We need our own hollow-shaft servo motor for the wrist of our robot arm. The tool's cables run straight through the middle of the joint, in a bundle 18 mm across. The motor needs a holding brake and an absolute encoder. Plan on 3,000 a year, at no more than €250 each to make, cables and plugs included.

It runs on 48 V and is rated at 400 W: 1.27 N·m at 3,000 rpm all day, 3.82 N·m peak, 3,500 rpm top speed. The shaft sees 245 N sideways, 7.5 mm from its output end, and 70 N along its axis. Bearings should last 15,000 hours at that. When power goes, the brake must hold 1.3 N·m. The drive has 24 V for the brake and can drop to 12 V after release. It also gives the encoder 5 V and reads it over RS-485. We want the angle within a turn at switch-on, in at least 100,000 steps a turn.

The front is the usual 60 mm servo flange: 60 mm square, 50 h7 pilot 3 mm high, four M5 screws on a 70 mm circle. The reducer clamps on a 24 h6 shaft with a flat, reaching 20 mm beyond the pilot's face. There is oil on that side and it must stay there. At the back our arm's own cover screws onto the motor and keeps dirt out. You have 125 mm behind the flange face. The body stays inside the 60 mm square; wiring may stand out up to 20 mm from it. Keep it under 1.5 kg. It works in 40 °C air, bolted to an aluminium plate about 250 mm square.

The designer's answer:

**What the brief fixes**

A 24 mm output around an 18 mm bundle leaves 3 mm of wall at most. A 20 mm bore gives the bundle 1 mm all round and the shaft a 2 mm wall. Everything else must be a ring round that tube, inside 60 mm.

The side load acts 22.5 mm ahead of the front bearing's middle, and the bearings stand 76.8 mm apart. The front one carries 245 × 99.3 / 76.8 = 317 N, the rear one 72 N.

**Fitting rings round a hole**

| Choice | Taken | Alternative, and why it loses |
|---|---|---|
| Cable path | Through the rotor | Solid motor beside the bundle: 60 + 18 = 78 mm wide |
| Winding | Stator opened out as a chain | Closed ring, wound by needle: a 2 × 6 mm lane takes 12 of the 39 mm² of coil space in each slot, so copper loss rises from 45 to about 65 W |
| Brake | One disc, two rubbing faces | One face holds 0.25 × 195 N × 20.3 mm = 1.0 N·m, under 1.3 |
| Encoder | Bare ring and board | Enclosed hollow-shaft encoder: a third set of bearings and seals to pay for |
| Housing | Two castings | One long casting: 0.5° of draft over 87 mm takes 0.76 mm from a 2 mm wall |

From front to rear come seal, bearing, stator, brake, bearing and encoder. The end plate ends 90 mm behind the flange face, the shaft 111.5 mm.

**Torque from a 34 mm stator bore**

The stator is 56 mm outside and 34 mm inside, with a 30.6 mm stack, twelve slots and ten poles. Magnets and band make the rotor 33.2 mm, so the air gap is 0.4 mm.

Each tooth has 30 turns of 0.75 mm wire: 13.3 mm² of copper in a 19.6 mm² coil section. With 60 turns in series a phase and an estimated fundamental of 1.04 T in the gap, the flux linkage is 0.012 Wb. Then 1.5 × 5 × 0.012 × 14.85 A = 1.34 N·m, which covers 1.27 plus drag at 10.5 A rms. Peak torque needs about 32 A. At 3,500 rpm the back-EMF between lines peaks at 1,833 rad/s × 0.012 × √3 = 38 V. That leaves 10 of the 48 V for the winding's resistance and inductance, whose share has to be worked out.

Copper loses 3 × 10.5² × 0.136 Ω = 45 W hot. I estimate the winding at 122 to 130 °C and the housing near 97 °C, so the insulation is class F.

The stack is shrunk in with at most 0.045 mm. Aluminium outgrows steel by 11e-6 × 56 × 75 K = 0.046 mm, so the grip is gone when hot. A tab on the stack, in a cast groove, then takes the torque.

**Bearings larger than the stator's bore**

The front bearing is a 6905. With 70 N and the wave washer's 60 N both pushing forward, its equivalent load is about 430 N: (7,050 / 430)³ million turns is 24,000 h at 3,000 rpm. A thinner 6805 there gives only about 7,000 h. At the rear, a 6805 is enough: 72 N and the washer's 60 N make an equivalent load of about 160 N, and (4,300 / 160)³ million turns is over 100,000 h. It floats against the washer.

Both are wider than 34 mm, so the front one goes in before the stator and the rear one after the rotor. Their seals do not touch; rubbing seals would add an estimated 30 W.

A lip seal in the pilot keeps the oil out, running on a hardened track. The track has the output's own 24 mm: one of 25 mm would need a ramp, which would take 1.3 of the clamp's 20 mm.

**A brake in 20 mm**

Nine springs give 6.41 N/mm × 3.38 mm = 21.7 N each, 195 N together. Two faces at a mean radius of 20.3 mm hold 2 × 0.25 × 195 × 0.0203 = 2.0 N·m at the lining's lowest friction. The disc slides on a square hub pressed on the shaft.

Pulling against 195 N takes about 1.1 T in the core's inner pole, which mild steel carries. The stroke is 0.12 mm before plating. The length of three ground spacers, less the thickness of armature and disc, sets it, so each brake needs no adjustment.

**Reading the angle round the tube**

Two magnet tracks of 32 and 31 pole pairs turn 1.6 mm under the encoder board. Their difference gives the absolute angle; 32 × 4,096 = 131,072 steps. A shim chosen for each motor sets the reading gap. Two cone-point screws in V-grooves hold the hub.

**Materials and processes at 3,000 a year**

The €250 aim decides for cast housings: volume pays for two dies, and machining is left to seats, faces, holes and the cable outlet. The brake's thick plates are laser-cut, which saves a heavy stamping die.

| Pieces | Material | Process and what it asks |
|---|---|---|
| Housing, rear housing | A380 | Die-cast with 0.5° draft, then turned and milled; laser-marked in the paint |
| End plate | 6061-T6 | Laser-cut, turned, drilled |
| Bearing retainer | S355 | Laser-cut, countersunk |
| Shaft | C45 | Turned from tube, seal track hardened, seats ground |
| 85 laminations | M270-35A | Progressive die |
| End insulators | PPS-GF40 | Injection-moulded |
| Liners, coil head films | PET, aramid-faced | Cut from film |
| Connection and encoder boards | FR4 | Etched |
| Brake core, spacers | 11SMnPb30 | Turned; spacer ends ground |
| Brake hub | C45 | Turned, square milled |
| Armature, brake plate | S235 | Laser-cut, ground, nickel plated |
| Brake springs | Spring steel | Coiled |
| Friction disc | Bakelite-bonded lining | Hot-pressed, faced |
| Encoder hub | 6061-T6 | Turned, drilled |
| Outlet cover | PBT-GF30 V0 | Injection-moulded |
| Gasket, cable bush | Silicone | Pressed in moulds |

Bearings, seal, magnets, code disc, wire, connectors and screws are bought.

**Leads laid in, not threaded**

The housing's side window is open to the joint face, so leads are laid in from the end. Phase cores run unspliced from the connection board into the 6.5 mm power cable, on 5.5 mm bends. The brake has a small plug under the cover. A silicone gasket and bush close the outlet. The encoder cable ends in a six-way plug on the board.

**Assembly and service**

1. Front bearing and retainer go into the housing, then the wound stator, with the housing heated.
2. The rotor goes in from the rear; circlip and seal from the front. A thin sleeve over the shaft keeps the flat's edges off the seal's lip.
3. The brake is built on its core and screwed into the rear housing, which slides on. Chamfers guide the hub's square into the disc.
4. Rear bearing, wave washer, end plate and four M3 × 40 tie screws follow.
5. Shim, encoder hub and board go on; then the outlet is closed.

The encoder comes off without opening the motor. The brake comes out with the rear housing, after the rear bearing is drawn.

**Check against the brief**

Three needs are missed and hold up release: the 60 mm square, once tolerance and paint are counted, the encoder board's chips, and the guard against burns. The model that follows doesn't have the guard; its room on the arm and the continuous rating inside it have to be worked out.

| Target | Verdict |
|---|---|
| 18 mm bundle | Met: 20 mm bore |
| Flange, pilot, 24 h6 output | Met: pilot 50 h7 × 3 mm, four 5.5 mm holes on a 70 mm circle, flat 15 mm long; 24 h6 runs the full 20 mm and on under the seal |
| 125 mm behind flange | Met: 111.5 mm |
| Body in 60 mm square | Missed at the upper limits: castings, end plate and encoder board are drawn at the full 60 mm, to which tolerance adds (up to 0.3 mm on the castings and 0.15 mm on the plate), and paint on the castings a little more. Their widths must be reduced or toleranced downward only. Rating and code are laser marks in the paint, as stuck-on labels would stand up to 0.13 mm proud |
| Wiring within 20 mm | Met: cover 13.9 mm, power cable about 18 mm |
| 1.5 kg | About 1.35 kg estimated; to be weighed |
| 1.27 and 3.82 N·m, 3,500 rpm on 48 V | To be tested |
| Continuous rating at 40 °C | To be tested |
| 245 N, 70 N, 15,000 h | Fatigue life met by calculation: 24,000 h; grease life near 97 °C, and hotter inside the arm's guard, to be tested |
| Hold 1.3 N·m | Met by calculation: 2.0 N·m at lowest friction |
| 24 V release, 12 V hold | To be tested hot |
| 100,000 steps, absolute, RS-485 | Missed so far: the tracks allow 131,072 steps, but the board's reading and RS-485 chips aren't in the model yet and must be chosen for the 5 V supply; accuracy to be tested |
| Oil kept out | Lip seal; to be tested. The shaft's bore is open, so the reducer must keep oil from its front end |
| Arm's cover | Met: four M2.5 threads at the rear |
| €250 | Not costed; a full costing, cables and plugs included, must come before release; cast housings, laser-cut brake plates and the bare encoder serve it |

Trade-offs I accept, save the two marked open:

- The brake holds rated torque, not peak. It is worn out when its gap reaches about 0.2 mm, and its coil must not stay on 24 V.
- Open: the winding has no temperature sensor; the drive's current limit must protect it. The buyer has yet to confirm that this limit follows the winding's heating (I²t).
- Open: the housing is too hot to touch at full load, and a laser-marked hot-surface sign says so. The arm must carry a vented guard round it that keeps hands off and stays cool enough to touch; whether the arm has room for one outside the 60 mm square must be checked. It slows the cooling, so the continuous rating must be tested with it on.
- Under each V-groove the shaft wall is only 0.8 mm, so the set screws get 0.2 N·m.
- The rear is open until the arm's cover is on.

design.py (build123d, millimetres) builds the pieces and their assembly, and ends with product, the parts list, where each made piece names the folder of its shop programs. Its other words: bodies: what moves as one, the first standing still; joins: how the copies of a body hold; joints: a tree, each at 0 in the pose drawn; after: joints that move first; flexible: thin and springy; stops: copies that meet at the end of a range; springs: their two ends; cables: drawn only; order: each copy with the way it comes from, and how far; show: about six seconds of the product at work; stands: false if it is held, hung or bolted down; mounted: what a wall, door or bench holds; part_of: the larger machine; in_place: wound, tied or threaded where it sits; yearly: how many are made in a year; spec: the ratings, loads, sizes and flows of such a product; drives: what moves each axis; tolerances: datums, sizes and fits that matter, by piece. Part 1 of 2:

FILE: design.py
"""Hollow-shaft servo motor: 60 mm frame, 400 W, 48 V, with holding brake and absolute ring encoder."""

import math

from build123d import *


# The motor's own frame: z runs from the flange face to the rear, x toward the cable outlet, y up.

# Frame
FRAME = 60
FLAT = 39  # width of each side between the corner recesses
FRAME_CORNER_R = math.hypot(FRAME, FLAT) / 2
RECESS_R = 5.5
EDGE_R = 1
DRAFT = 0.5
FLANGE_T = 6.5
FLANGE_CORNER_D = 81
FLANGE_CORNER_R = 2
MOUNT_PCD, MOUNT_D, MOUNT_ANGLE = 70, 5.5, 45  # 60 mm servo flange
PILOT_D, PILOT_H = 50, 3  # 60 mm servo flange
SEAM_Z = 56
PLATE_Z, PLATE_T = 87, 3
LENGTH = PLATE_Z + PLATE_T
TIE_AT = (26.5, 16.5)  # one tie screw; the others are turned by 90
SPARE_AT = (16.5, 27)  # one hole for a rear cover, whose M2.5 screws pass the encoder board's rim
LEAD_IN = 0.4
M3_CLEAR, M25_CLEAR, M16_CLEAR = 3.4, 2.9, 1.8

# Front bearing and seal
SEAL_D, SEAL_W, SEAL_STOP_D = 32, 4, 30
SEAL_Z = SEAL_W - PILOT_H  # its shoulder
FRONT_BEARING_D, FRONT_BEARING_W, FRONT_BEARING_Z = 42, 9, 2.5  # 6905
JOURNAL_D = 25
FRONT_RELIEF_D, FRONT_RELIEF_Z = 38.5, 2
RETAINER_Z = FRONT_BEARING_Z + FRONT_BEARING_W
RETAINER_D, RETAINER_BORE, RETAINER_T = 54, 38.5, 1.9
RETAINER_HOLE_D, RETAINER_SINK_D = 3.2, 5.7
RETAINER_SCREWS, RETAINER_ANGLE = 3, 90
RETAINER_SCREW_ANGLES = [RETAINER_ANGLE + 360 / RETAINER_SCREWS * k for k in range(RETAINER_SCREWS)]
RETAINER_SCREW_R = 23.7
FRONT_ROOM_D = 54.6
CORED_D, CORED_DEPTH = 2.8, 7.5  # for M3 thread-rolling screws
CORING_W, CORING_R, CORING_Z, CORING_ARC = 3, 25.2, 3, 82
CORE_DRAFT, BORE_DRAFT = 2, 1.2
CIRCLIP_T, CIRCLIP_W, CIRCLIP_GAP, CIRCLIP_GROOVE_D, CIRCLIP_GROOVE_W = 0.8, 2, 3, 24.2, 0.9  # without lugs, to turn inside the seal's shoulder

# Stator
# The stack is a chain of twelve teeth on thin hinges. It is opened out and wound with its teeth apart, then closed and laser-welded in the groove of its tab.
SLOTS, POLES = 12, 10
STATOR_D, STATOR_BORE = 56, 34
STATOR_SHRINK = 0.045  # the housing's thin walls bear no more, so the tab takes the torque when they are hot
SHEET_T, SHEET_PITCH, SHEETS = 0.35, 0.36, 85  # the pitch includes the bonding varnish
STACK = SHEET_PITCH * SHEETS  # pressed to +-0.2, with a sheet more or fewer
STACK_END_Z = 50
STACK_Z = STACK_END_Z - STACK
TOOTH_W, TOOTH_NECK_X, TOOTH_ROOT_X = 4.6, 17.75, 25.35
SLOT_MOUTH_W, SLOT_LIP_R, SLOT_FLOOR_R, SLOT_CORNER_R = 2, 17.55, 25.5, 0.5
HALF_PITCH = 180 / SLOTS
SLOT_ANGLES = [360 / SLOTS * k for k in range(SLOTS)]
TOOTH_ANGLES = [angle + HALF_PITCH for angle in SLOT_ANGLES]
SLIT_W, HINGE_R, HINGE_W, HINGE_L = 0.02, 27.25, 0.5, 1.5  # a slit runs from each slot to its hinge's relief; it is sheared and has no width
TAB_ANGLE, TAB_W, TAB_H, TAB_PLAY = 150, 3, 1, 0.2  # where the chain's ends meet
HINGE_ANGLES = [angle for angle in SLOT_ANGLES if angle != TAB_ANGLE]
COIL_FROM_X, COIL_PEAK_X, COIL_TO_X, COIL_BUILDS = 17.95, 23.9, 24.85, (2.1, 3.65, 1.5)
WIRE_D, COIL_TAIL = 0.75, 0.5
COIL_END_X, COIL_END_PITCH, COIL_HOLE_PITCH = 25.15, 2, 2.4
COIL_ENDS = [(COIL_END_X, side * COIL_END_PITCH / 2) for side in (-1, 1)]
LINER_T, LINER_PROUD, LINER_FROM_X, LINER_BACK_L = 0.2, 0.3, 18, 4
CROWN_H, CROWN_R = 1.5, 1.2
INSULATOR_H, INSULATOR_PILOT_H, INSULATOR_TO_X, CHEEK_W, WIRE_GROOVE_W = 5.5, 1, 26.5, 5.6, 0.85
FILM_D, FILM_T = 49.4, 0.2
LINK_BOARD_D, LINK_BOARD_BORE, LINK_BOARD_T = 53.2, 36.6, 1.2
LINK_BOARD_Z = STACK_END_Z + INSULATOR_H
TONGUE_X, TONGUE_W, TONGUE_R = 28, 9.8, 1.5
COIL_HOLE_D, PHASE_HOLE_D, PHASE_X, PHASE_PITCH = 1.45, 2.1, 26.1, 3  # the phase leads hang in the valley that faces the outlet

# Shaft and rotor
SHAFT_FRONT_Z, SHAFT_REAR_Z = -23, 111.5
SHAFT_END_D, SHAFT_MOUTH_D = 24.98, 22
OUTPUT_D, OUTPUT_FLAT, OUTPUT_FLAT_L = 24, 0.6, 15
SHAFT_BORE, SHAFT_MOUTH_Z = 20, 90
JOURNAL_RAMP = 0.6  # behind the seal's lip, which runs on the output's diameter
SEAT_D = 25.01  # bearing seats k5
LAND_D, COLLAR_D, COLLAR_END_Z = 28, 30, 55
HUB_SEAT_D, HUB_PASS_D = 27.045, 26.8
SHAFT_CHAMFER = 0.3
VEE_DEPTH, VEE_L = 0.7, 2  # two V-grooves take the cone points of the encoder hub's set screws
MAGNET_D, MAGNET_L, MAGNET_ARC, GLUE_GAP, ROTOR_D = 32.9, 31.5, 33, 0.03, 33.2
MAGNET_Z = STACK_Z + (STACK - MAGNET_L) / 2
MAGNET_END_Z = MAGNET_Z + MAGNET_L

# Brake
# Nine springs press with 195 N on two faces at R20.3: it holds 2 N m at the lining's least friction of 0.25, and 2.8 N m as a rule.
BRAKE_D, BRAKE_BORE, BRAKE_ROOM_D = 53.9, 28, 54
WEB_Z, WEB_T = 79.5, 3.5
CORE_H = 12.4
CORE_Z = WEB_Z - CORE_H
COIL_POCKET_BORE, COIL_POCKET_D, COIL_POCKET_DEPTH = 34.4, 42.6, 10
BRAKE_COIL_SET_BACK, POTTING = 0.4, 0.1
BRAKE_GAP = 0.12  # before plating, which takes 0.02 of the stroke
ARMATURE_T, DISC_T, FIXED_PLATE_T, BRAKE_PLATE_D = 2.8, 2.5, 2.4, 53.6
ARMATURE_Z = CORE_Z - BRAKE_GAP - ARMATURE_T
DISC_Z = ARMATURE_Z - DISC_T
FIXED_PLATE_Z = DISC_Z - FIXED_PLATE_T
FIXED_PLATE_BORE = 38.6
DISC_D, DISC_PLAY, DISC_BOSS_D, DISC_RELIEF_D, DISC_RELIEF_H = 43, 0.2, 37.4, 38, 0.4
SPACER_D, SPACER_BORE, SPACER_PLAY, SPACER_HEAD_HOLE_D = 4.2, 2.7, 0.3, 5
SPACER_H = CORE_Z - DISC_Z
SPRINGS, SPRING_D, SPRING_WIRE, SPRING_COILS, SPRING_FREE = 9, 3.7, 0.65, 10, 13
SPRING_POCKET_D, SPRING_POCKET_DEPTH = 4, 9.5
SPRING_FITTED = SPRING_POCKET_DEPTH + BRAKE_GAP
BRAKE_R = 24.2  # circle of the springs, spacers and screws
SPRING_ANGLES = [360 / SPRINGS * k for k in range(SPRINGS)]
BRAKE_SCREW_ANGLES, SPACER_ANGLES = ([angle + 180 / SPRINGS for angle in SPRING_ANGLES[k::3]] for k in (0, 1))
LEAD_SLOT_ANGLE = -180 / SPRINGS  # in line with the window
LEAD_SLOT_W, LEAD_SLOT_DEPTH, LEAD_NOTCH_R = 3.4, 4, 24.8
CORE_TAP_DEPTH, CORE_DRILL_DEPTH = 6, 8
BRAKE_HUB_D, BRAKE_HUB_FLATS, BRAKE_HUB_BORE, BRAKE_HUB_H, BRAKE_HUB_COLLAR = 33.2, 30, 27, 8, 3
SQUARE_LEAD_IN = 0.7  # on the hub's square and in the disc's

# Rear housing and end plate
SPIGOT_D, SPIGOT_H = 55.96, 2
SPIGOT_Z = SEAM_Z - SPIGOT_H
REAR_BEARING_D, REAR_BEARING_W, REAR_BEARING_Z = 37, 7, 80.3  # 6805
REAR_SEAT_D = 37.02  # the rear bearing floats
WAVE_D, WAVE_BORE, WAVE_T, WAVE_H = 36.6, 31, 0.4, 1.2
WAVE_Z = REAR_BEARING_Z + REAR_BEARING_W
WAVE_PRESS = 0.15  # drawn so far into ring and plate; it is 2.8 high when free
REAR_POCKET_W, CAST_R = 6.6, 0.5
LEAD_WAY_W, LEAD_WAY_X, LEAD_WAY_Z, MILL_R = 18, 28.4, 62, 2.5
PLATE_BORE, PLATE_RECESS_D, BOSS_D = 29, 39.4, 39.36  # the bearing's boss centres the plate
PLATE_RECESS_H = WAVE_Z + WAVE_H - PLATE_Z
BOSS_END_Z = PLATE_Z + PLATE_RECESS_H - 0.2
SPARE_D = 4.2
INNER_TAPS_R, OUTER_TAPS_R, OUTER_TAPS_ANGLE = 21.5, 26, 60  # M2 and M2.5, for other encoders
TIE_TAP_DEPTH, TIE_DRILL_DEPTH = 7.5, 9.5

# Encoder
PILLAR_H, PILLAR_FLATS, PILLAR_STUD, PILLAR_TAP = 12, 3, 2.5, 4
PILLAR_R, PILLAR_ANGLE = 28, 25
BOARD_D, BOARD_BORE, BOARD_T = 60, 34, 1.6
BOARD_Z = LENGTH + PILLAR_H
BOARD_TOP_Z = BOARD_Z + BOARD_T
HUB_Z, HUB_D, HUB_T, HUB_COLLAR_D, HUB_H = 94.2, 51, 4.8, 28, 7.8
HUB_BORE = 25
SHIM_D, SHIM_BORE, SHIM_T = 28, 25.1, 0.5  # between the rear bearing and the hub's nose; it sets the reading gap
HUB_NOSE_D, HUB_NOSE_L = 27.6, HUB_Z - WAVE_Z - SHIM_T
SET_SCREW_ANGLES, SET_SCREW_L, SET_SCREW_TIP_D, KEY_HOLE_D, KEY_HOLE_DEPTH = (71, 161), 5, 0.4, 3.1, 7
SET_SCREW_Z = HUB_Z + HUB_T / 2
CODE_DISC_Z = HUB_Z + HUB_T
CODE_DISC_T, CODE_DISC_BORE, CODE_SCREW_R, CODE_SCREW_ANGLE = 0.8, 28.04, 16.3, 134
TRACK_BORE, TRACK_T = 36.4, 0.6
WASHER_D, WASHER_BORE, WASHER_T = 4, 1.7, 0.3
SOCKET_R, SOCKET_ANGLE = 23, -22  # JST GH, 6 ways
SOCKET_W, SOCKET_L, SOCKET_H = 10.75, 4.05, 4.25
PLUG_W, PLUG_L, PLUG_H, PLUG_IN, PLUG_PITCH, PLUG_WAYS = 8.75, 6, 2.8, 2.8, 1.25, 6
PLUG_Z = 0.5
LUG_D, LUG_HOLE, LUG_T, LUG_NECK_W = 4.4, 2.2, 0.3, 2
SHIELD_LUG_NECK, SHIELD_LUG_ANGLE = 5.6, 57

# Cable outlet
PAD_X = 29.2  # milled seat of the gasket
COVER_Z, COVER_L, COVER_W, COVER_H = 43, 25, 28, 13.5
COVER_SKIRT_H, COVER_TOP_L, COVER_TOP_W, COVER_R = 6, 17.5, 21, 1.5
COVER_WALL, COVER_DRAFT = 1.5, 1
NOTCH_W, NOTCH_Y, NOTCH_FLOOR, COVER_SCREW_Y = 6.5, 10.5, 4.1, 11.3
GASKET_T, GASKET_FITTED = 1.5, 1.2
FOOT_D, FOOT_PLAY = 5, 0.4  # two feet seat on the housing and set the gasket's squeeze
COVER_X = PAD_X + GASKET_FITTED
WINDOW_Y, WINDOW_Z, WINDOW_W = -3, 47, 17  # open from there to the joint face, so that the leads are laid in
EARTH_Y, EARTH_Z, EARTH_LUG_NECK, EARTH_LUG_TURN, EARTH_LUG_RISE = 9.5, 51, 2.8, 20, 60
GASKET_OPENING_W, GASKET_OPENING_L = 24, 7
FILLER_DEPTH, FILLER_SQUEEZE = 1, 0.2  # a block on the gasket shuts the window's open end
BUSH_W, BUSH_H, BUSH_NOSE, BUSH_FLANGE_W, BUSH_FLANGE_T, BUSH_SQUEEZE = 9, 6, 2, 11.2, 2.2, 0.3
BUSH_LIP_W, BUSH_WALL_PLAY = 10.4, 0.2
PHASE_LEAD_D, BRAKE_LEAD_D, PHASE_BEND_R, BRAKE_BEND_R = 1.7, 1, 5.5, 3
BRAKE_PLUG_AT, BRAKE_PLUG_PITCH = (35.6, -5.5, 50), 1.25  # across the cover
BRAKE_SOCKET, BRAKE_PLUG, BRAKE_PLUG_IN = (4.4, 7, 3), (3.2, 4, 1.9), 3  # wide, long and high
POWER_CABLE_D, ENCODER_CABLE_D = 6.5, 5.2
ENCODER_WIRE_D = 1  # the most that a JST GH contact takes

# Harness
TIE_W, TIE_T, TIE_HEAD = 2.5, 1, (5, 4.7, 3.6)
AXIS_H = FRAME / 2

BELOW = (Align.CENTER, Align.CENTER, Align.MAX)
ABOVE = (Align.CENTER, Align.CENTER, Align.MIN)


def polar(radius, angle):
    return radius * math.cos(math.radians(angle)), radius * math.sin(math.radians(angle))


def quartered(x, y):
    """A point and its three copies round the axis."""
    return [(x, y), (-y, x), (-x, -y), (y, -x)]


def drafted(z):
    """How far a casting's side has drawn in, z from its parting."""
    return z * math.tan(math.radians(DRAFT))


def half_section(points):
    """A section (radius, z) to revolve about z."""
    with BuildSketch(Plane.XZ, mode=Mode.PRIVATE) as section:
        Polygon(*points, align=None)
    return section.sketch


def ring_section(bore, outer, height, chamfer_size=0.0, z=0.0):
    with BuildSketch(Plane.XZ, mode=Mode.PRIVATE) as section:
        with Locations(((bore + outer) / 4, z + height / 2)):
            Rectangle((outer - bore) / 2, height)
        if chamfer_size:
            chamfer(section.vertices(), chamfer_size)
    return section.sketch


def frame_outline(z):
    """The square with its four corner recesses, which clear the mounting screws."""
    with BuildSketch(Plane.XY.offset(z), mode=Mode.PRIVATE) as outline:
        Rectangle(FRAME, FRAME)
        with GridLocations(FRAME, FRAME, 2, 2):
            RectangleRounded(FRAME - FLAT, FRAME - FLAT, RECESS_R, mode=Mode.SUBTRACT)
        fillet([v for v in outline.vertices() if max(abs(v.X), abs(v.Y)) > FRAME / 2 - 0.01], EDGE_R)
    return outline.sketch


def flange_outline(z):
    with BuildSketch(Plane.XY.offset(z), mode=Mode.PRIVATE) as outline:
        Rectangle(FRAME, FRAME)
        Circle(FLANGE_CORNER_D / 2, mode=Mode.INTERSECT)
        fillet(outline.vertices(), FLANGE_CORNER_R)
    return outline.sketch


def recess_blends():
    """The fillet at the foot of each corner recess; it runs out toward the sides."""
    lean, end = drafted(FLANGE_T + CAST_R), FRAME / 2 - EDGE_R
    wall = FLAT / 2 - lean
    with BuildPart(mode=Mode.PRIVATE) as blends:
        with BuildLine(Plane.XY.offset(FLANGE_T)) as foot:
            FilletPolyline((end, wall), (wall, wall), (wall, end), radius=RECESS_R + lean)
        with BuildSketch(Plane.YZ.offset(end)):
            with Locations((wall, FLANGE_T)):
                Rectangle(2 * CAST_R, 2 * CAST_R)
            with Locations((wall + CAST_R, FLANGE_T + CAST_R)):
                Circle(CAST_R, mode=Mode.SUBTRACT)
        blend = sweep(path=foot.wire(), mode=Mode.PRIVATE)
        with PolarLocations(0, 4):
            add(blend)
        with BuildSketch(Plane.XY.offset(FLANGE_T - CAST_R)):
            Rectangle(2 * end, 2 * end)
        extrude(amount=3 * CAST_R, taper=30, mode=Mode.INTERSECT)
    return blends.part


def housing_skin(stock=0.0):
    with BuildPart(mode=Mode.PRIVATE) as skin:
        extrude(frame_outline(0), SEAM_Z + stock, taper=DRAFT)
        extrude(flange_outline(0), FLANGE_T, taper=DRAFT)
        add(recess_blends())
    return skin.part


def housing_coring(stock=0.0):
    """As cast: three pockets round the bearing boss, the holes between them, and the groove that narrows down on the stator's tab."""
    lean = stock * math.tan(math.radians(CORE_DRAFT))
    with BuildPart(mode=Mode.PRIVATE) as coring:
        with BuildSketch(Plane.XY.offset(RETAINER_Z + stock)):
            for angle in RETAINER_SCREW_ANGLES:
                with BuildLine(mode=Mode.PRIVATE) as arc:
                    CenterArc((0, 0), CORING_R, angle + 180 / RETAINER_SCREWS - CORING_ARC / 2, CORING_ARC)
                SlotArc(arc.wire(), CORING_W + 2 * lean)
        extrude(amount=CORING_Z - RETAINER_Z - stock, taper=CORE_DRAFT)
        fillet(coring.edges().group_by(Axis.Z)[0], CAST_R)
        with BuildSketch(Plane.XY.offset(RETAINER_Z + stock)):
            with PolarLocations(RETAINER_SCREW_R, RETAINER_SCREWS, RETAINER_ANGLE):
                Circle((CORED_D + lean) / 2)
        extrude(amount=-CORED_DEPTH - stock, taper=CORE_DRAFT / 2)
        with BuildSketch(Plane.XY.offset(STACK_Z - TAB_H)):
            with PolarLocations(STATOR_D / 2 + TAB_H + LEAD_IN, 1, TAB_ANGLE):
                RectangleRounded(4 * TAB_H, TAB_W + 2 * TAB_PLAY, CAST_R, align=(Align.MAX, Align.CENTER))
        extrude(amount=SEAM_Z + stock - STACK_Z + TAB_H, taper=-BORE_DRAFT)
    return coring.part


RETAINER_SEAT_Z = RETAINER_Z - 0.15  # the retainer bears on the bearing first
HOUSING_FRONT_BORE = [(SEAL_D / 2 + LEAD_IN, -PILOT_H), (SEAL_D / 2, -PILOT_H + 2 * LEAD_IN), (SEAL_D / 2, SEAL_Z), (SEAL_STOP_D / 2, SEAL_Z), (SEAL_STOP_D / 2, FRONT_RELIEF_Z)]
HOUSING_REAR_BORE = [
    (STATOR_D / 2 + LEAD_IN, SEAM_Z), (STATOR_D / 2, SEAM_Z - LEAD_IN), (STATOR_D / 2, STACK_Z), (FRONT_ROOM_D / 2, STACK_Z), (FRONT_ROOM_D / 2, RETAINER_SEAT_Z),
    (FRONT_BEARING_D / 2 + LEAD_IN, RETAINER_SEAT_Z), (FRONT_BEARING_D / 2, RETAINER_SEAT_Z - LEAD_IN), (FRONT_BEARING_D / 2, FRONT_BEARING_Z),
    (FRONT_RELIEF_D / 2, FRONT_BEARING_Z), (FRONT_RELIEF_D / 2, FRONT_RELIEF_Z), (SEAL_STOP_D / 2, FRONT_RELIEF_Z)]
PAD_W, PAD_FROM_Z = COVER_W + 1, COVER_Z - COVER_L / 2 - 0.5


def make_housing():
    with BuildPart() as housing:
        add(housing_skin())
        Cylinder(PILOT_D / 2, PILOT_H, align=BELOW)
        chamfer(housing.faces().sort_by(Axis.Z)[0].edges(), LEAD_IN)
        revolve(half_section([(0, -PILOT_H), *HOUSING_FRONT_BORE, *HOUSING_REAR_BORE[-2::-1], (0, SEAM_Z)]), Axis.Z, mode=Mode.SUBTRACT)
        add(housing_coring(), mode=Mode.SUBTRACT)
        with PolarLocations(MOUNT_PCD / 2, 4, MOUNT_ANGLE):
            Cylinder(MOUNT_D / 2, FLANGE_T, align=ABOVE, mode=Mode.SUBTRACT)
        with Locations(*[(x, y, SEAM_Z) for x, y in quartered(*TIE_AT)]):
            Cylinder(3 / 2, TIE_TAP_DEPTH, align=BELOW, mode=Mode.SUBTRACT)  # M3
            Cylinder(2.5 / 2, TIE_DRILL_DEPTH, align=BELOW, mode=Mode.SUBTRACT)
        with BuildSketch(Plane.YZ.offset(PAD_X)):  # seat of the outlet gasket
            with Locations((0, PAD_FROM_Z)):
                RectangleRounded(PAD_W, 2 * COVER_L, MILL_R, align=(Align.CENTER, Align.MIN))
        extrude(amount=FRAME / 2 - PAD_X, mode=Mode.SUBTRACT)
        with BuildSketch(Plane.YZ.offset(PAD_X)):
            with Locations((WINDOW_Y, WINDOW_Z)):
                RectangleRounded(WINDOW_W, COVER_L, MILL_R, align=(Align.CENTER, Align.MIN))
            with Locations((-COVER_SCREW_Y, COVER_Z), (COVER_SCREW_Y, COVER_Z)):
                Circle(2.5 / 2)  # M2.5
            with Locations((EARTH_Y, EARTH_Z)):
                Circle(2 / 2)  # M2
        extrude(amount=-PAD_X / 2, mode=Mode.SUBTRACT)
    return housing.part


def rear_housing_skin(stock=0.0):
    with BuildPart(mode=Mode.PRIVATE) as skin:
        extrude(frame_outline(SEAM_Z), PLATE_Z - SEAM_Z + stock, taper=DRAFT)
    return skin.part


def rear_pocket(top):
    """The cast channel round the bearing boss, which takes the heads of the brake's screws."""
    floor = WEB_Z + WEB_T
    lean = (top - floor) * math.tan(math.radians(CORE_DRAFT))
    inner, outer = BRAKE_R - REAR_POCKET_W / 2, BRAKE_R + REAR_POCKET_W / 2
    with BuildSketch(Plane.XZ, mode=Mode.PRIVATE) as channel:
        Polygon((inner, floor), (outer, floor), (outer + lean, top), (inner - lean, top), align=None)
        fillet(channel.vertices().group_by(Axis.Y)[0], CAST_R)
    return channel.sketch


REAR_HOUSING_BORE = [
    (BRAKE_ROOM_D / 2 + LEAD_IN, SPIGOT_Z), (BRAKE_ROOM_D / 2, SPIGOT_Z + LEAD_IN), (BRAKE_ROOM_D / 2, WEB_Z), (REAR_SEAT_D / 2, WEB_Z),
    (REAR_SEAT_D / 2, BOSS_END_Z - SHAFT_CHAMFER), (REAR_SEAT_D / 2 + SHAFT_CHAMFER, BOSS_END_Z)]


def make_rear_housing():
    with BuildPart() as housing:
        add(rear_housing_skin())
        with Locations((0, 0, SEAM_Z)):
            Cylinder(SPIGOT_D / 2, SPIGOT_H, align=BELOW)
        chamfer(housing.faces().sort_by(Axis.Z)[0].edges(), LEAD_IN)
        with Locations((0, 0, PLATE_Z)):
            Cylinder(BOSS_D / 2, BOSS_END_Z - PLATE_Z, align=ABOVE)
        chamfer(housing.faces().sort_by(Axis.Z)[-1].edges(), SHAFT_CHAMFER)
        revolve(half_section([(0, SPIGOT_Z), *REAR_HOUSING_BORE, (0, BOSS_END_Z)]), Axis.Z, mode=Mode.SUBTRACT)
        revolve(rear_pocket(PLATE_Z), Axis.Z, mode=Mode.SUBTRACT)
        with Locations(*[(x, y, SEAM_Z) for x, y in quartered(*TIE_AT)]):
            Cylinder(M3_CLEAR / 2, PLATE_Z - SEAM_Z, align=ABOVE, mode=Mode.SUBTRACT)
        with Locations(*[(x, y, PLATE_Z) for x, y in quartered(*SPARE_AT)]):
            Cylinder(2.5 / 2, TIE_TAP_DEPTH, align=BELOW, mode=Mode.SUBTRACT)  # M2.5
            Cylinder(2.05 / 2, TIE_DRILL_DEPTH, align=BELOW, mode=Mode.SUBTRACT)
        for angles, d in ((BRAKE_SCREW_ANGLES, M3_CLEAR), (SPACER_ANGLES, SPACER_HEAD_HOLE_D)):  # the heads of the spacer screws clock the brake
            with Locations(*[(*polar(BRAKE_R, a), WEB_Z) for a in angles]):
                Cylinder(d / 2, WEB_T, align=ABOVE, mode=Mode.SUBTRACT)
        for reach, end in ((FRAME / 2 + MILL_R, SEAM_Z), (LEAD_WAY_X, LEAD_WAY_Z)):  # room for the connection board's tongue and the brake's leads
            with BuildSketch(Plane.XY.offset(SPIGOT_Z)):
                with Locations((reach, WINDOW_Y)):
                    RectangleRounded(FRAME / 4, LEAD_WAY_W, MILL_R, align=(Align.MAX, Align.CENTER))
            extrude(amount=end - SPIGOT_Z, mode=Mode.SUBTRACT)
    return housing.part


PILLARS = quartered(*polar(PILLAR_R, PILLAR_ANGLE))
INNER_TAPS = quartered(INNER_TAPS_R, 0)
OUTER_TAPS = quartered(*polar(OUTER_TAPS_R, OUTER_TAPS_ANGLE))


def make_end_plate():
    with BuildPart() as plate:
        extrude(frame_outline(0), PLATE_T)
        Cylinder(PLATE_RECESS_D / 2, PLATE_RECESS_H, align=ABOVE, mode=Mode.SUBTRACT)
        chamfer(plate.faces().sort_by(Axis.Z)[0].inner_wires()[0].edges(), SHAFT_CHAMFER)
        Hole(PLATE_BORE / 2)
        for spots, d in ((quartered(*TIE_AT), M3_CLEAR), (quartered(*SPARE_AT), SPARE_D), (PILLARS, 1.6), (INNER_TAPS, 2), (OUTER_TAPS, 2.5)):
            with Locations(*spots):
                Hole(d / 2)
    return plate.part


def make_retainer():
    with BuildPart() as retainer:
        revolve(ring_section(RETAINER_BORE, RETAINER_D, RETAINER_T), Axis.Z)
        with Locations((0, 0, RETAINER_T)):
            with PolarLocations(RETAINER_SCREW_R, RETAINER_SCREWS, RETAINER_ANGLE):
                CounterSinkHole(RETAINER_HOLE_D / 2, RETAINER_SINK_D / 2, counter_sink_angle=90)
    return retainer.part


GROOVE_Z = FRONT_BEARING_Z - CIRCLIP_GROOVE_W
HUB_SEAT_END_Z = COLLAR_END_Z + BRAKE_HUB_H
SHAFT_FRONT = [  # from the output end up to the collar
    (OUTPUT_D / 2 - SHAFT_CHAMFER, SHAFT_FRONT_Z), (OUTPUT_D / 2, SHAFT_FRONT_Z + SHAFT_CHAMFER), (OUTPUT_D / 2, SEAL_Z - JOURNAL_RAMP), (SHAFT_END_D / 2, SEAL_Z),
    (SHAFT_END_D / 2, GROOVE_Z), (CIRCLIP_GROOVE_D / 2, GROOVE_Z), (CIRCLIP_GROOVE_D / 2, FRONT_BEARING_Z), (SEAT_D / 2, FRONT_BEARING_Z), (SEAT_D / 2, RETAINER_Z),
    (LAND_D / 2 - SHAFT_CHAMFER, RETAINER_Z), (LAND_D / 2, RETAINER_Z + SHAFT_CHAMFER), (LAND_D / 2, MAGNET_END_Z), (COLLAR_D / 2, MAGNET_END_Z)]
SHAFT_REAR = [  # from the encoder end up to the collar
    (SHAFT_END_D / 2 - SHAFT_CHAMFER, SHAFT_REAR_Z), (SHAFT_END_D / 2, SHAFT_REAR_Z - SHAFT_CHAMFER), (SHAFT_END_D / 2, WAVE_Z + SHAFT_CHAMFER), (SEAT_D / 2, WAVE_Z),
    (SEAT_D / 2, REAR_BEARING_Z), (HUB_PASS_D / 2, REAR_BEARING_Z), (HUB_PASS_D / 2, HUB_SEAT_END_Z + 2 * SHAFT_CHAMFER), (HUB_SEAT_D / 2, HUB_SEAT_END_Z),
    (HUB_SEAT_D / 2, COLLAR_END_Z), (COLLAR_D / 2, COLLAR_END_Z)]
SHAFT_MOUTH = [
    (SHAFT_MOUTH_D / 2 + 0.2, SHAFT_REAR_Z), (SHAFT_MOUTH_D / 2, SHAFT_REAR_Z - 0.2), (SHAFT_MOUTH_D / 2, SHAFT_MOUTH_Z),
    (SHAFT_BORE / 2, SHAFT_MOUTH_Z - (SHAFT_MOUTH_D - SHAFT_BORE))]
SHAFT_THROAT = [(SHAFT_BORE / 2 + SHAFT_CHAMFER, SHAFT_FRONT_Z), (SHAFT_BORE / 2, SHAFT_FRONT_Z + SHAFT_CHAMFER)]


def vee_groove():
    """On the shaft's +x side, as a 90 degree chamfer mill leaves it."""
    deep = 2 * VEE_DEPTH
    with BuildPart(Plane.YZ.offset(SHAFT_END_D / 2 - VEE_DEPTH), mode=Mode.PRIVATE) as groove:
        with Locations((0, SET_SCREW_Z - VEE_L / 2), (0, SET_SCREW_Z + VEE_L / 2)):
            Cone(0, deep, deep, align=ABOVE)
        with BuildSketch(Plane.XY.offset(SET_SCREW_Z)):
            with Locations((SHAFT_END_D / 2 - VEE_DEPTH, 0)):
                Polygon((0, 0), (deep, -deep), (deep, deep), align=None)
        extrude(amount=VEE_L / 2, both=True)
    return groove.part


def make_shaft():
    with BuildPart() as shaft:
        revolve(half_section([*SHAFT_FRONT, *SHAFT_REAR[::-1], *SHAFT_MOUTH, *SHAFT_THROAT[::-1]]), Axis.Z)
        with Locations((0, OUTPUT_D / 2 - OUTPUT_FLAT, SHAFT_FRONT_Z)):  # drive flat
            Box(OUTPUT_D, 2 * OUTPUT_FLAT, OUTPUT_FLAT_L, align=(Align.CENTER, Align.MIN, Align.MIN), mode=Mode.SUBTRACT)
        with Locations(*[Rot(0, 0, angle - SET_SCREW_ANGLES[0]) for angle in SET_SCREW_ANGLES]):
            add(vee_groove(), mode=Mode.SUBTRACT)
    return shaft.part


def turned(x, y, angle):
    point = Vector(x, y).rotate(Axis.Z, angle)
    return point.X, point.Y


SLOT_SIDE = [(STATOR_BORE / 2 - 1, SLOT_MOUTH_W / 2), (SLOT_LIP_R, SLOT_MOUTH_W / 2), *[turned(x, -TOOTH_W / 2, HALF_PITCH) for x in (TOOTH_NECK_X, TOOTH_ROOT_X)]]
SLOT_CORNERS = [*[(x, -y) for x, y in SLOT_SIDE], (SLOT_FLOOR_R, 0), *SLOT_SIDE[::-1]]
FLOOR_ANGLE = HALF_PITCH + math.degrees(math.atan2(SLOT_SIDE[-1][1], SLOT_FLOOR_R - SLOT_SIDE[-1][0]))  # from a tooth's flank to its slot's floor


def slot_outline():
    with BuildSketch(mode=Mode.PRIVATE) as slot:
        Polygon(*SLOT_CORNERS, align=None)
        fillet(slot.vertices().group_by(Axis.Y)[0] + slot.vertices().group_by(Axis.Y)[-1], SLOT_CORNER_R)
    return slot.sketch


def make_lamination():
    with BuildPart() as lamination:
        with BuildSketch():
            Circle((STATOR_D + STATOR_SHRINK) / 2)
            with PolarLocations(STATOR_D / 2, 1, TAB_ANGLE):
                RectangleRounded(2 * TAB_H, TAB_W, TAB_PLAY)
            Circle(STATOR_BORE / 2, mode=Mode.SUBTRACT)
            with PolarLocations(0, SLOTS):
                add(slot_outline(), mode=Mode.SUBTRACT)
            with PolarLocations(HINGE_R, SLOTS):
                Rectangle(HINGE_R - SLOT_LIP_R, SLIT_W, align=(Align.MAX, Align.CENTER), mode=Mode.SUBTRACT)
            with Locations(*[Rot(0, 0, angle) * Pos(HINGE_R, 0) for angle in HINGE_ANGLES]):
                SlotOverall(HINGE_L, HINGE_W, rotation=90, mode=Mode.SUBTRACT)
            with PolarLocations(HINGE_R + TAB_H, 1, TAB_ANGLE):  # groove for the weld
                SlotCenterToCenter(2 * TAB_H, HINGE_W, mode=Mode.SUBTRACT)
        extrude(amount=SHEET_T)
    return lamination.part


def make_insulator():
    """The cap on one end of a tooth that lies along x. It sits between the liners' ends; its inner cheek pilots the connection board, and its outer one holds the coil's ends."""
    bore, along_x = STATOR_BORE / 2, (Align.MIN, Align.CENTER)
    with BuildPart() as insulator:
        with BuildSketch(Plane.YZ.offset(COIL_FROM_X - LINER_T)) as crown:
            Rectangle(TOOTH_W, CROWN_H, align=(Align.CENTER, Align.MIN))
            fillet(crown.vertices().group_by(Axis.Y)[-1], CROWN_R)
        extrude(amount=COIL_TO_X - COIL_FROM_X + 2 * LINER_T)
        with BuildSketch():
            with Locations((bore, 0)):
                Rectangle(COIL_FROM_X - bore, CHEEK_W, align=along_x)
        extrude(amount=INSULATOR_H + INSULATOR_PILOT_H, taper=DRAFT)
        with BuildSketch():
            for start, width in ((COIL_TO_X, TOOTH_W), (TOOTH_ROOT_X, CHEEK_W)):
                with Locations((start, 0)):
                    Rectangle(INSULATOR_TO_X - start, width, align=along_x)
        extrude(amount=INSULATOR_H, taper=DRAFT)
        with BuildSketch(Plane.XY.offset(CROWN_H)):
            with Locations(*[(x - WIRE_D / 2, y) for x, y in COIL_ENDS]):
                SlotCenterToCenter(WIRE_D, WIRE_GROOVE_W)
        extrude(amount=INSULATOR_H, taper=-DRAFT, mode=Mode.SUBTRACT)
    return insulator.part


LINER_L = STACK + 2 * LINER_PROUD


def make_liner():
    """Lines one flank of a tooth that lies along x, and the floor beside it, with the stack's middle at z = 0."""
    root = Vector(TOOTH_ROOT_X, TOOTH_W / 2)
    with BuildPart() as liner:
        with BuildSketch():
            with BuildLine():
                FilletPolyline((LINER_FROM_X, TOOTH_W / 2), root, root + Vector(polar(LINER_BACK_L, FLOOR_ANGLE)), radius=SLOT_CORNER_R)
                offset(amount=LINER_T, side=Side.LEFT)
            make_face()
        extrude(amount=LINER_L / 2, both=True)
    return liner.part


def make_coil():
    """30 turns on a tooth that lies along x, with the stack's middle at z = 0. All twelve are wound alike; the connection board reverses every second one."""
    wide, long, corner = TOOTH_W + 2 * LINER_T, STACK + 2 * CROWN_H, CROWN_R + LINER_T
    with BuildPart() as coil:
        for x, build in zip((COIL_FROM_X, COIL_PEAK_X, COIL_TO_X), COIL_BUILDS):
            with BuildSketch(Plane.YZ.offset(x)):
                RectangleRounded(wide + 2 * build, long + 2 * build, build + corner)
        loft(ruled=True)
        with BuildSketch(Plane.YZ):
            RectangleRounded(wide, long, corner)
        extrude(amount=STATOR_D / 2, mode=Mode.SUBTRACT)
        with Locations(*[(x, y, long / 2 + LINER_T) for x, y in COIL_ENDS]):  # start (-y) and finish (+y) rise in the cap's grooves, through the connection board
            Cylinder(WIRE_D / 2, INSULATOR_H - CROWN_H - LINER_T + LINK_BOARD_T + COIL_TAIL, align=ABOVE)
    return coil.part


def make_film():
    with BuildPart() as film:
        revolve(ring_section(LINK_BOARD_BORE, FILM_D, FILM_T), Axis.Z)
    return film.part


PHASE_PADS = [(PHASE_X, PHASE_PITCH * k) for k in (1, 0, -1)]
COIL_PADS = [[turned(COIL_END_X, side * COIL_HOLE_PITCH / 2, angle) for side in (-1, 1)] for angle in TOOTH_ANGLES]


def make_connection_board():
    with BuildPart() as board:
        with BuildSketch():
            Circle(LINK_BOARD_D / 2)
            RectangleRounded(TONGUE_X, TONGUE_W, TONGUE_R, align=(Align.MIN, Align.CENTER))
            Circle(LINK_BOARD_BORE / 2, mode=Mode.SUBTRACT)
        extrude(amount=LINK_BOARD_T)
        with Locations(*[pad for pads in COIL_PADS for pad in pads]):
            Hole(COIL_HOLE_D / 2)
        with Locations(*PHASE_PADS):
            Hole(PHASE_HOLE_D / 2)
    return board.part


def make_magnet():
    with BuildPart() as magnet:
        revolve(ring_section(LAND_D + 2 * GLUE_GAP, MAGNET_D, MAGNET_L), Axis.Z, MAGNET_ARC)
    return magnet.part


def make_band():
    with BuildPart() as band:
        revolve(ring_section(MAGNET_D, ROTOR_D, MAGNET_L), Axis.Z)
    return band.part


def lead_notch():
    """Opens a brake plate's rim for the coil's leads."""
    with BuildSketch(mode=Mode.PRIVATE) as notch:
        with PolarLocations(LEAD_NOTCH_R + LEAD_SLOT_W, 1, LEAD_SLOT_ANGLE):
            SlotCenterToCenter(2 * LEAD_SLOT_W, LEAD_SLOT_W)
    return notch.sketch


def make_brake_core():
    """The pole faces lie on z = 0."""
    with BuildPart() as core:
        revolve(ring_section(BRAKE_BORE, BRAKE_D, CORE_H, SHAFT_CHAMFER), Axis.Z)
        revolve(ring_section(COIL_POCKET_BORE, COIL_POCKET_D, COIL_POCKET_DEPTH), Axis.Z, mode=Mode.SUBTRACT)
        with Locations(*[polar(BRAKE_R, a) for a in SPRING_ANGLES]):
            Cylinder(SPRING_POCKET_D / 2, SPRING_POCKET_DEPTH, align=ABOVE, mode=Mode.SUBTRACT)
        with Locations(*[polar(BRAKE_R, a) for a in SPACER_ANGLES]):
            Hole(SPACER_BORE / 2)
        with Locations(*[(*polar(BRAKE_R, a), CORE_H) for a in BRAKE_SCREW_ANGLES]):
            Cylinder(3 / 2, CORE_TAP_DEPTH, align=BELOW, mode=Mode.SUBTRACT)  # M3
            Cylinder(2.5 / 2, CORE_DRILL_DEPTH, align=BELOW, mode=Mode.SUBTRACT)
        with PolarLocations(BRAKE_R, 1, LEAD_SLOT_ANGLE):
            Box(2 * (BRAKE_R - COIL_POCKET_D / 2 + 1), LEAD_SLOT_W, LEAD_SLOT_DEPTH, align=ABOVE, mode=Mode.SUBTRACT)
    return core.part


def make_brake_coil():
    with BuildPart() as coil:
        revolve(ring_section(COIL_POCKET_BORE + 2 * POTTING, COIL_POCKET_D - 2 * POTTING, COIL_POCKET_DEPTH - BRAKE_COIL_SET_BACK, LEAD_IN), Axis.Z)
    return coil.part


def make_armature():
    with BuildPart() as armature:
        with BuildSketch():
            Circle(BRAKE_PLATE_D / 2)
            Circle(BRAKE_BORE / 2, mode=Mode.SUBTRACT)
            add(lead_notch(), mode=Mode.SUBTRACT)
            for angle in SPACER_ANGLES:  # forks on the spacers take the torque
                with PolarLocations(BRAKE_R + SPACER_D / 2, 1, angle):
                    SlotCenterToCenter(SPACER_D, SPACER_D + SPACER_PLAY, mode=Mode.SUBTRACT)
        extrude(amount=ARMATURE_T)
    return armature.part


def fixed_plate_outline():
    with BuildSketch(mode=Mode.PRIVATE) as outline:
        Circle(BRAKE_PLATE_D / 2)
        Circle(FIXED_PLATE_BORE / 2, mode=Mode.SUBTRACT)
        add(lead_notch(), mode=Mode.SUBTRACT)
    return outline.sketch


def make_fixed_plate():
    with BuildPart() as plate:
        extrude(fixed_plate_outline(), FIXED_PLATE_T)
        with Locations(*[polar(BRAKE_R, a) for a in SPACER_ANGLES]):
            Hole(2.5 / 2)  # M2.5
    return plate.part


def make_spacer():
    with BuildPart() as spacer:
        revolve(ring_section(SPACER_BORE, SPACER_D, SPACER_H), Axis.Z)
    return spacer.part


def make_spring():
    with BuildPart() as spring:
        revolve(ring_section(SPRING_D - 2 * SPRING_WIRE, SPRING_D, SPRING_FITTED), Axis.Z)
    return spring.part


def make_friction_disc(stock=0.0):
    """It rubs near its rim only. A boss reaches through the brake plate to give the square its length."""
    with BuildPart() as disc:
        Cylinder(DISC_D / 2, DISC_T + stock, align=ABOVE)
        Cylinder(DISC_BOSS_D / 2, FIXED_PLATE_T, align=BELOW)
        with Locations((0, 0, DISC_T - DISC_RELIEF_H)):
            Cylinder(DISC_RELIEF_D / 2, DISC_T, align=ABOVE, mode=Mode.SUBTRACT)
        with BuildSketch(Plane.XY.offset(DISC_T - DISC_RELIEF_H)):
            Rectangle(BRAKE_HUB_FLATS + DISC_PLAY, BRAKE_HUB_FLATS + DISC_PLAY)
            Circle(BRAKE_HUB_D / 2 + DISC_PLAY, mode=Mode.INTERSECT)
        extrude(amount=-DISC_T - FIXED_PLATE_T, taper=-DRAFT, mode=Mode.SUBTRACT)
        chamfer(disc.faces().sort_by(Axis.Z)[0].inner_wires()[0].edges(), SQUARE_LEAD_IN)
    return disc.part


def make_brake_hub():
    with BuildPart() as hub:
        revolve(ring_section(BRAKE_HUB_BORE, BRAKE_HUB_D, BRAKE_HUB_H), Axis.Z)
        with BuildSketch(Plane.XY.offset(BRAKE_HUB_COLLAR)):  # the square that drives the disc
            Circle(BRAKE_HUB_D)
            Rectangle(BRAKE_HUB_FLATS, BRAKE_HUB_FLATS, mode=Mode.SUBTRACT)
        extrude(amount=BRAKE_HUB_H, mode=Mode.SUBTRACT)
        chamfer(hub.faces().sort_by(Axis.Z)[-1].outer_wire().edges(), SQUARE_LEAD_IN)
        chamfer(hub.faces().sort_by(Axis.Z)[-1].inner_wires()[0].edges() + hub.faces().sort_by(Axis.Z)[0].edges(), LEAD_IN)
    return hub.part


CODE_SCREWS = [polar(CODE_SCREW_R, CODE_SCREW_ANGLE + turn) for turn in (0, 180)]


def make_encoder_hub():
    with BuildPart() as hub:
        revolve(half_section([(HUB_BORE / 2, -HUB_NOSE_L), (HUB_NOSE_D / 2, -HUB_NOSE_L), (HUB_NOSE_D / 2, 0), (HUB_D / 2, 0), (HUB_D / 2, HUB_T), (HUB_COLLAR_D / 2, HUB_T),
                              (HUB_COLLAR_D / 2, HUB_H), (HUB_BORE / 2, HUB_H)]), Axis.Z)
        circles = hub.edges().filter_by(GeomType.CIRCLE)
        chamfer(circles.group_by(SortBy.RADIUS)[-1] + circles.group_by(Axis.Z)[0] + circles.group_by(Axis.Z)[-1], SHAFT_CHAMFER)
        with Locations(*CODE_SCREWS):
            Hole(1.6 / 2)  # M1.6
        for angle in SET_SCREW_ANGLES:
            with Locations(Rot(0, 0, angle) * Pos(HUB_D / 2, 0, HUB_T / 2) * Rot(0, 90, 0)):
                Cylinder(3 / 2, HUB_D / 2, align=BELOW, mode=Mode.SUBTRACT)  # M3
                Cylinder(KEY_HOLE_D / 2, KEY_HOLE_DEPTH, align=BELOW, mode=Mode.SUBTRACT)
    return hub.part


def make_shim():
    with BuildPart() as shim:
        revolve(ring_section(SHIM_BORE, SHIM_D, SHIM_T), Axis.Z)
    return shim.part


def make_code_disc():
    with BuildPart() as disc:
        revolve(ring_section(CODE_DISC_BORE, HUB_D, CODE_DISC_T, 0.2), Axis.Z)
        with Locations(*CODE_SCREWS):
            Hole(M16_CLEAR / 2)
    return disc.part


def make_code_track():
    with BuildPart() as track:
        revolve(ring_section(TRACK_BORE, HUB_D - 1, TRACK_T), Axis.Z)
    return track.part


def make_encoder_board():
    with BuildPart() as board:
        revolve(ring_section(BOARD_BORE, BOARD_D, BOARD_T), Axis.Z)
        with Locations(*PILLARS):
            Hole(M16_CLEAR / 2)
    return board.part


def cover_body(inset):
    """The outlet cover's outside, or with an inset its room. x points to the flange, z away from the motor."""
    lean = math.tan(math.radians(COVER_DRAFT))
    with BuildPart(mode=Mode.PRIVATE) as body:
        for height, long, wide in ((0, COVER_L, COVER_W), (COVER_SKIRT_H - 0.4 * inset, COVER_L - COVER_SKIRT_H * lean, COVER_W - 2 * COVER_SKIRT_H * lean),
                                   (COVER_H - inset, COVER_TOP_L + 0.5 * inset, COVER_TOP_W + 0.6 * inset)):
            with BuildSketch(Plane.XY.offset(height)):
                with Locations((COVER_L / 2 - inset - height * lean, 0)):
                    RectangleRounded(long - 2 * inset - height * lean, wide - 2 * inset, COVER_R - inset / 2, align=(Align.MAX, Align.CENTER))
        loft(ruled=True)
    return body.part


def notch_outline(width, z):
    with BuildSketch(Plane.XY.offset(z), mode=Mode.PRIVATE) as outline:
        with GridLocations(0, 2 * NOTCH_Y + NOTCH_W, 1, 2):
            SlotCenterToCenter(NOTCH_W, width, rotation=90)
    return outline.sketch


def arch(width, x, foot=0.0):
    """The cable bush's section: round above, flat on the gasket."""
    with BuildSketch(Plane.YZ.offset(x), mode=Mode.PRIVATE) as outline:
        with Locations((0, BUSH_H)):
            Circle(width / 2)
        Polygon((-width / 2 - foot, 0), (width / 2 + foot, 0), (width / 2, BUSH_H), (-width / 2, BUSH_H), align=None)
    return outline.sketch


def cover_room():
    with BuildPart(mode=Mode.PRIVATE) as room:
        add(cover_body(COVER_WALL))
        extrude(notch_outline(NOTCH_W + 2 * COVER_WALL - 0.4, COVER_H), -COVER_H, taper=COVER_DRAFT / 2, mode=Mode.SUBTRACT)
        extrude(arch(BUSH_W, COVER_L / 2, 0.3), -2 * COVER_WALL)
    return room.part


def make_outlet_cover():
    with BuildPart() as cover:
        add(cover_body(0))
        extrude(notch_outline(NOTCH_W, COVER_H), NOTCH_FLOOR - COVER_H, taper=COVER_DRAFT, mode=Mode.SUBTRACT)
        add(cover_room(), mode=Mode.SUBTRACT)
        with GridLocations(0, 2 * COVER_SCREW_Y, 1, 2):
            Cylinder(FOOT_D / 2, GASKET_FITTED, align=BELOW)
            Cylinder(M25_CLEAR / 2, 2 * NOTCH_FLOOR, mode=Mode.SUBTRACT)
    return cover.part


def make_gasket():
    with BuildPart() as gasket:
        with BuildSketch():
            RectangleRounded(COVER_L, COVER_W, COVER_R + 0.5)
            with Locations((COVER_Z - WINDOW_Z, 0)):
                RectangleRounded(GASKET_OPENING_L, GASKET_OPENING_W, COVER_R, align=(Align.MAX, Align.CENTER), mode=Mode.SUBTRACT)
            with GridLocations(0, 2 * COVER_SCREW_Y + FOOT_D, 1, 2):  # the screws lie outside the seal
                SlotCenterToCenter(FOOT_D, FOOT_D + FOOT_PLAY, rotation=90, mode=Mode.SUBTRACT)
        extrude(amount=GASKET_T)
        with Locations((COVER_Z - WINDOW_Z - GASKET_OPENING_L, WINDOW_Y, -FILLER_DEPTH)):
            Box(SEAM_Z - WINDOW_Z - GASKET_OPENING_L + FILLER_SQUEEZE, WINDOW_W + 2 * FILLER_SQUEEZE, FILLER_DEPTH + GASKET_T, align=(Align.MAX, Align.CENTER, Align.MIN))
    return gasket.part


BUSH_FLANGE_X = COVER_L / 2 - COVER_WALL - BUSH_WALL_PLAY


def make_cable_bush():
    """In the cover's coordinates. The cover squeezes it on the cable; its flange takes the stop tie's pull, and its lip a push."""
    with BuildPart() as bush:
        extrude(arch(BUSH_W + 2 * BUSH_SQUEEZE, BUSH_FLANGE_X, 0.3), COVER_L / 2 + BUSH_NOSE - BUSH_FLANGE_X)
        extrude(arch(BUSH_FLANGE_W, BUSH_FLANGE_X, 0.3), -BUSH_FLANGE_T)
        extrude(arch(BUSH_LIP_W, COVER_L / 2 + BUSH_NOSE, 0.3), BUSH_WALL_PLAY - BUSH_NOSE)
        with Locations(Pos(0, 0, BUSH_H) * Rot(0, 90, 0)):
            Hole(POWER_CABLE_D / 2)
    return bush.part


def bearing_ring(bore, outer, width, shields=0.0):
    with BuildPart() as ring:
        revolve(ring_section(bore, outer, width, 0.3), Axis.Z)
        if shields:
            revolve(ring_section(shields, bore + 1, width - 0.6, z=0.3), Axis.Z)
    return ring.part


def make_front_outer_ring():
    return bearing_ring(37.5, FRONT_BEARING_D, FRONT_BEARING_W, 30.2)


def make_front_inner_ring():
    return bearing_ring(JOURNAL_D, 30, FRONT_BEARING_W)


def make_rear_outer_ring():
    return bearing_ring(33.2, REAR_BEARING_D, REAR_BEARING_W, 29)


def make_rear_inner_ring():
    return bearing_ring(JOURNAL_D, 28.8, REAR_BEARING_W)

def make_shaft_seal():
    """The air side lies on z = 0; the lip points to the oil."""
    lip, rim = OUTPUT_D / 2, SEAL_D / 2
    with BuildPart() as seal:
        revolve(half_section([(lip + 1.2, 0), (rim - 0.3, 0), (rim, 0.3), (rim, SEAL_W - 0.4), (rim - 0.4, SEAL_W), (rim - 1.2, SEAL_W), (rim - 1.2, 1.2), (lip + 1.8, 1.2),
                              (lip + 0.8, SEAL_W - 0.5), (lip, SEAL_W - 1.2), (lip + 0.8, 1)]), Axis.Z)
    return seal.part


def make_circlip():
    with BuildPart() as ring:
        with BuildSketch():
            Circle(CIRCLIP_GROOVE_D / 2 + CIRCLIP_W)
            Circle(CIRCLIP_GROOVE_D / 2, mode=Mode.SUBTRACT)
            Rectangle(CIRCLIP_GAP, CIRCLIP_GROOVE_D, align=(Align.CENTER, Align.MAX), mode=Mode.SUBTRACT)
        extrude(amount=CIRCLIP_T)
    return ring.part


def make_wave_washer():
    rise = (WAVE_H - WAVE_T) / 2 + WAVE_PRESS
    rims = [Edge.make_spline([(*polar(d / 2, a), rise + rise * math.cos(math.radians(3 * a))) for a in range(0, 360, 10)], periodic=True) for d in (WAVE_BORE, WAVE_D)]
    with BuildPart() as washer:
        extrude(Face.make_surface_from_curves(*rims), amount=WAVE_T, dir=(0, 0, 1))
    return washer.part


CAP_HEADS = {1.6: (3, 1.5), 2: (3.8, 1.5), 2.5: (4.5, 2), 3: (5.5, 2.5)}  # ISO 4762: head and key


def make_cap_screw(d, length):
    head, key = CAP_HEADS[d]
    with BuildPart() as screw:
        Cylinder(head / 2, d, align=ABOVE)
        Cylinder(d / 2, length, align=BELOW)
        chamfer([screw.edges().filter_by(GeomType.CIRCLE).sort_by(Axis.Z)[k] for k in (0, -1)], d / 10)
        with BuildSketch(Plane.XY.offset(d)):
            RegularPolygon(key / 2, 6, major_radius=False)
        extrude(amount=-0.55 * d, mode=Mode.SUBTRACT)
    return screw.part


RETAINER_SCREW_L, RETAINER_HEAD_D = 8, 5.6  # DIN 7500 M


def make_retainer_screw():
    cone = (RETAINER_HEAD_D - 3) / 2
    with BuildPart() as screw:
        revolve(half_section([(0, 0), (0, -RETAINER_SCREW_L), (1.1, -RETAINER_SCREW_L), (1.5, 1 - RETAINER_SCREW_L), (1.5, -cone), (RETAINER_HEAD_D / 2, 0)]), Axis.Z)
        with BuildSketch():
            RegularPolygon(1, 6, major_radius=False)
        extrude(amount=-1.1, mode=Mode.SUBTRACT)
    return screw.part


def make_set_screw():
    with BuildPart() as screw:
        Cylinder(3 / 2, SET_SCREW_L, align=BELOW)
        chamfer(screw.faces().sort_by(Axis.Z)[0].edges(), (3 - SET_SCREW_TIP_D) / 2)
        with BuildSketch():
            RegularPolygon(1.5 / 2, 6, major_radius=False)
        extrude(amount=-1.6, mode=Mode.SUBTRACT)
    return screw.part


def make_pillar():
    with BuildPart() as pillar:
        with BuildSketch():
            RegularPolygon(PILLAR_FLATS / 2, 6, major_radius=False)
        extrude(amount=PILLAR_H)
        Cylinder(1.6 / 2, PILLAR_STUD, align=BELOW)
        with Locations((0, 0, PILLAR_H)):
            Cylinder(1.6 / 2, PILLAR_TAP, align=BELOW, mode=Mode.SUBTRACT)
    return pillar.part


def make_washer():
    with BuildPart() as washer:
        revolve(ring_section(WASHER_BORE, WASHER_D, WASHER_T), Axis.Z)
    return washer.part


def make_lug(neck, rise=0.0):
    """A ring with its neck along x; rise bends a solder tail up at the neck's end."""
    with BuildPart() as lug:
        with BuildSketch():
            Circle(LUG_D / 2)
            Rectangle(neck, LUG_NECK_W, align=(Align.MIN, Align.CENTER))
            Circle(LUG_HOLE / 2, mode=Mode.SUBTRACT)
        extrude(amount=LUG_T)
        if rise:
            with Locations(Pos(neck, 0, 0) * Rot(0, -rise, 0)):
                Box(neck, LUG_NECK_W, LUG_T, align=(Align.MIN, Align.CENTER, Align.MIN))
    return lug.part


def make_socket():
    """It stands on z = 0 with its mouth toward +x."""
    with BuildPart() as socket:
        Box(SOCKET_L, SOCKET_W, SOCKET_H, align=ABOVE)
        chamfer(socket.edges().filter_by(Axis.X).group_by(Axis.Z)[-1], 0.5)
        with Locations((SOCKET_L / 2, 0, PLUG_Z)):
            Box(PLUG_IN, PLUG_W, PLUG_H, align=(Align.MAX, Align.CENTER, Align.MIN), mode=Mode.SUBTRACT)
        with Locations((SOCKET_L / 2 - 1, 0, PLUG_Z + PLUG_H)):  # catch for the plug's latch
            Box(1.4, 3.2, 0.45, align=(Align.MAX, Align.CENTER, Align.MIN), mode=Mode.SUBTRACT)
    return socket.part


def make_plug():
    """In the socket's coordinates."""
    nose, top = SOCKET_L / 2 - PLUG_IN, PLUG_Z + PLUG_H
    with BuildPart() as plug:
        with Locations((nose, 0, PLUG_Z)):
            Box(PLUG_L, PLUG_W, PLUG_H, align=(Align.MIN, Align.CENTER, Align.MIN))
        with BuildSketch(Plane.XZ):  # latch
            Polygon((SOCKET_L / 2 - 2.2, top), (SOCKET_L / 2 - 1, top), (SOCKET_L / 2 - 1, top + 0.35), align=None)
        extrude(amount=1.5, both=True)
        with Locations((nose + PLUG_L, 0, top)):  # thumb bar
            Box(PLUG_L - PLUG_IN - 0.6, PLUG_W - 2.5, SOCKET_H - top, align=(Align.MAX, Align.CENTER, Align.MIN))
        with Locations((nose + PLUG_L, 0, PLUG_Z + PLUG_H / 2)):
            with GridLocations(0, PLUG_PITCH, 1, PLUG_WAYS):
                Box(2, 1, 1.4, align=(Align.MAX, Align.CENTER, Align.CENTER), mode=Mode.SUBTRACT)
    return plug.part


def make_brake_socket():
    """On the brake's leads, which enter it at y = 0."""
    with BuildPart() as socket:
        Box(*BRAKE_SOCKET, align=(Align.CENTER, Align.MIN, Align.CENTER))
        with Locations((0, BRAKE_SOCKET[1] - BRAKE_PLUG_IN, 0)):
            add(brake_plug_body(), mode=Mode.SUBTRACT)
    return socket.part


def brake_plug_body():
    """A chamfer keys it, and a bead on each side catches in the socket."""
    wide, long, high = BRAKE_PLUG
    with BuildPart(mode=Mode.PRIVATE) as body:
        Box(wide, long, high, align=(Align.CENTER, Align.MIN, Align.CENTER))
        chamfer(body.edges().filter_by(Axis.Y).group_by(Axis.Z)[0], 0.4)
        with BuildSketch():
            Polygon((0, 0), (wide / 2, 0.4), (wide / 2 + 0.3, 1.4), (wide / 2, 1.7), (0, 1.7), align=None)
            mirror(about=Plane.YZ)
        extrude(amount=high / 4, both=True)
    return body.part


def make_brake_plug():
    """On the cable's two thin cores; its nose lies at y = 0."""
    wide, long, high = BRAKE_SOCKET
    with BuildPart() as plug:
        add(brake_plug_body())
        with Locations((0, BRAKE_PLUG[1], 0)):  # grip
            Box(wide, (BRAKE_PLUG[1] - BRAKE_PLUG_IN) / 2, high, align=(Align.CENTER, Align.MAX, Align.CENTER))
    return plug.part


END_PLUG_L, END_PLUG_WALL, POWER_PLUG_PITCH, SIGNAL_PLUG_PITCH = 24, 0.7, 7.9, 4.2


def make_end_plug(rows, pitch):
    """A latching plug of three ways a row, along -x from its cable's end."""
    top = rows * pitch / 2 + END_PLUG_WALL
    with BuildPart() as plug:
        Box(END_PLUG_L / 2, 3 * pitch + 2 * END_PLUG_WALL, 2 * top, align=(Align.MAX, Align.CENTER, Align.CENTER))
        fillet(plug.edges().filter_by(Axis.X), 0.8)
        with BuildSketch(Plane.YZ.offset(-END_PLUG_L / 2)):
            with GridLocations(pitch, pitch, 3, rows):
                RectangleRounded(pitch - 0.6, pitch - 0.6, 0.8)
                Circle(pitch / 4, mode=Mode.SUBTRACT)
        extrude(amount=-END_PLUG_L / 2)
        with BuildSketch(Plane.XZ):  # latch, which also keys it
            Polygon((-6, top), (-6, top + 1.2), (-2, top + 2), (-2, top + 3), (-20, top + 2.2), (-20, top + 0.4), (-18, top + 0.4), (-18, top + 1.2), (-9, top + 1.2), (-9, top), align=None)
        extrude(amount=1.8, both=True)
    return plug.part


SLEEVE_L, SLEEVE_NECK_L, SLEEVE_WALL, BUNDLE_D = 18, 5, 0.5, 3.8
SHIELD_SLEEVE_L, SHIELD_SLEEVE_D, SHIELD_LEAD_D = 15.5, 2.6, 1.3
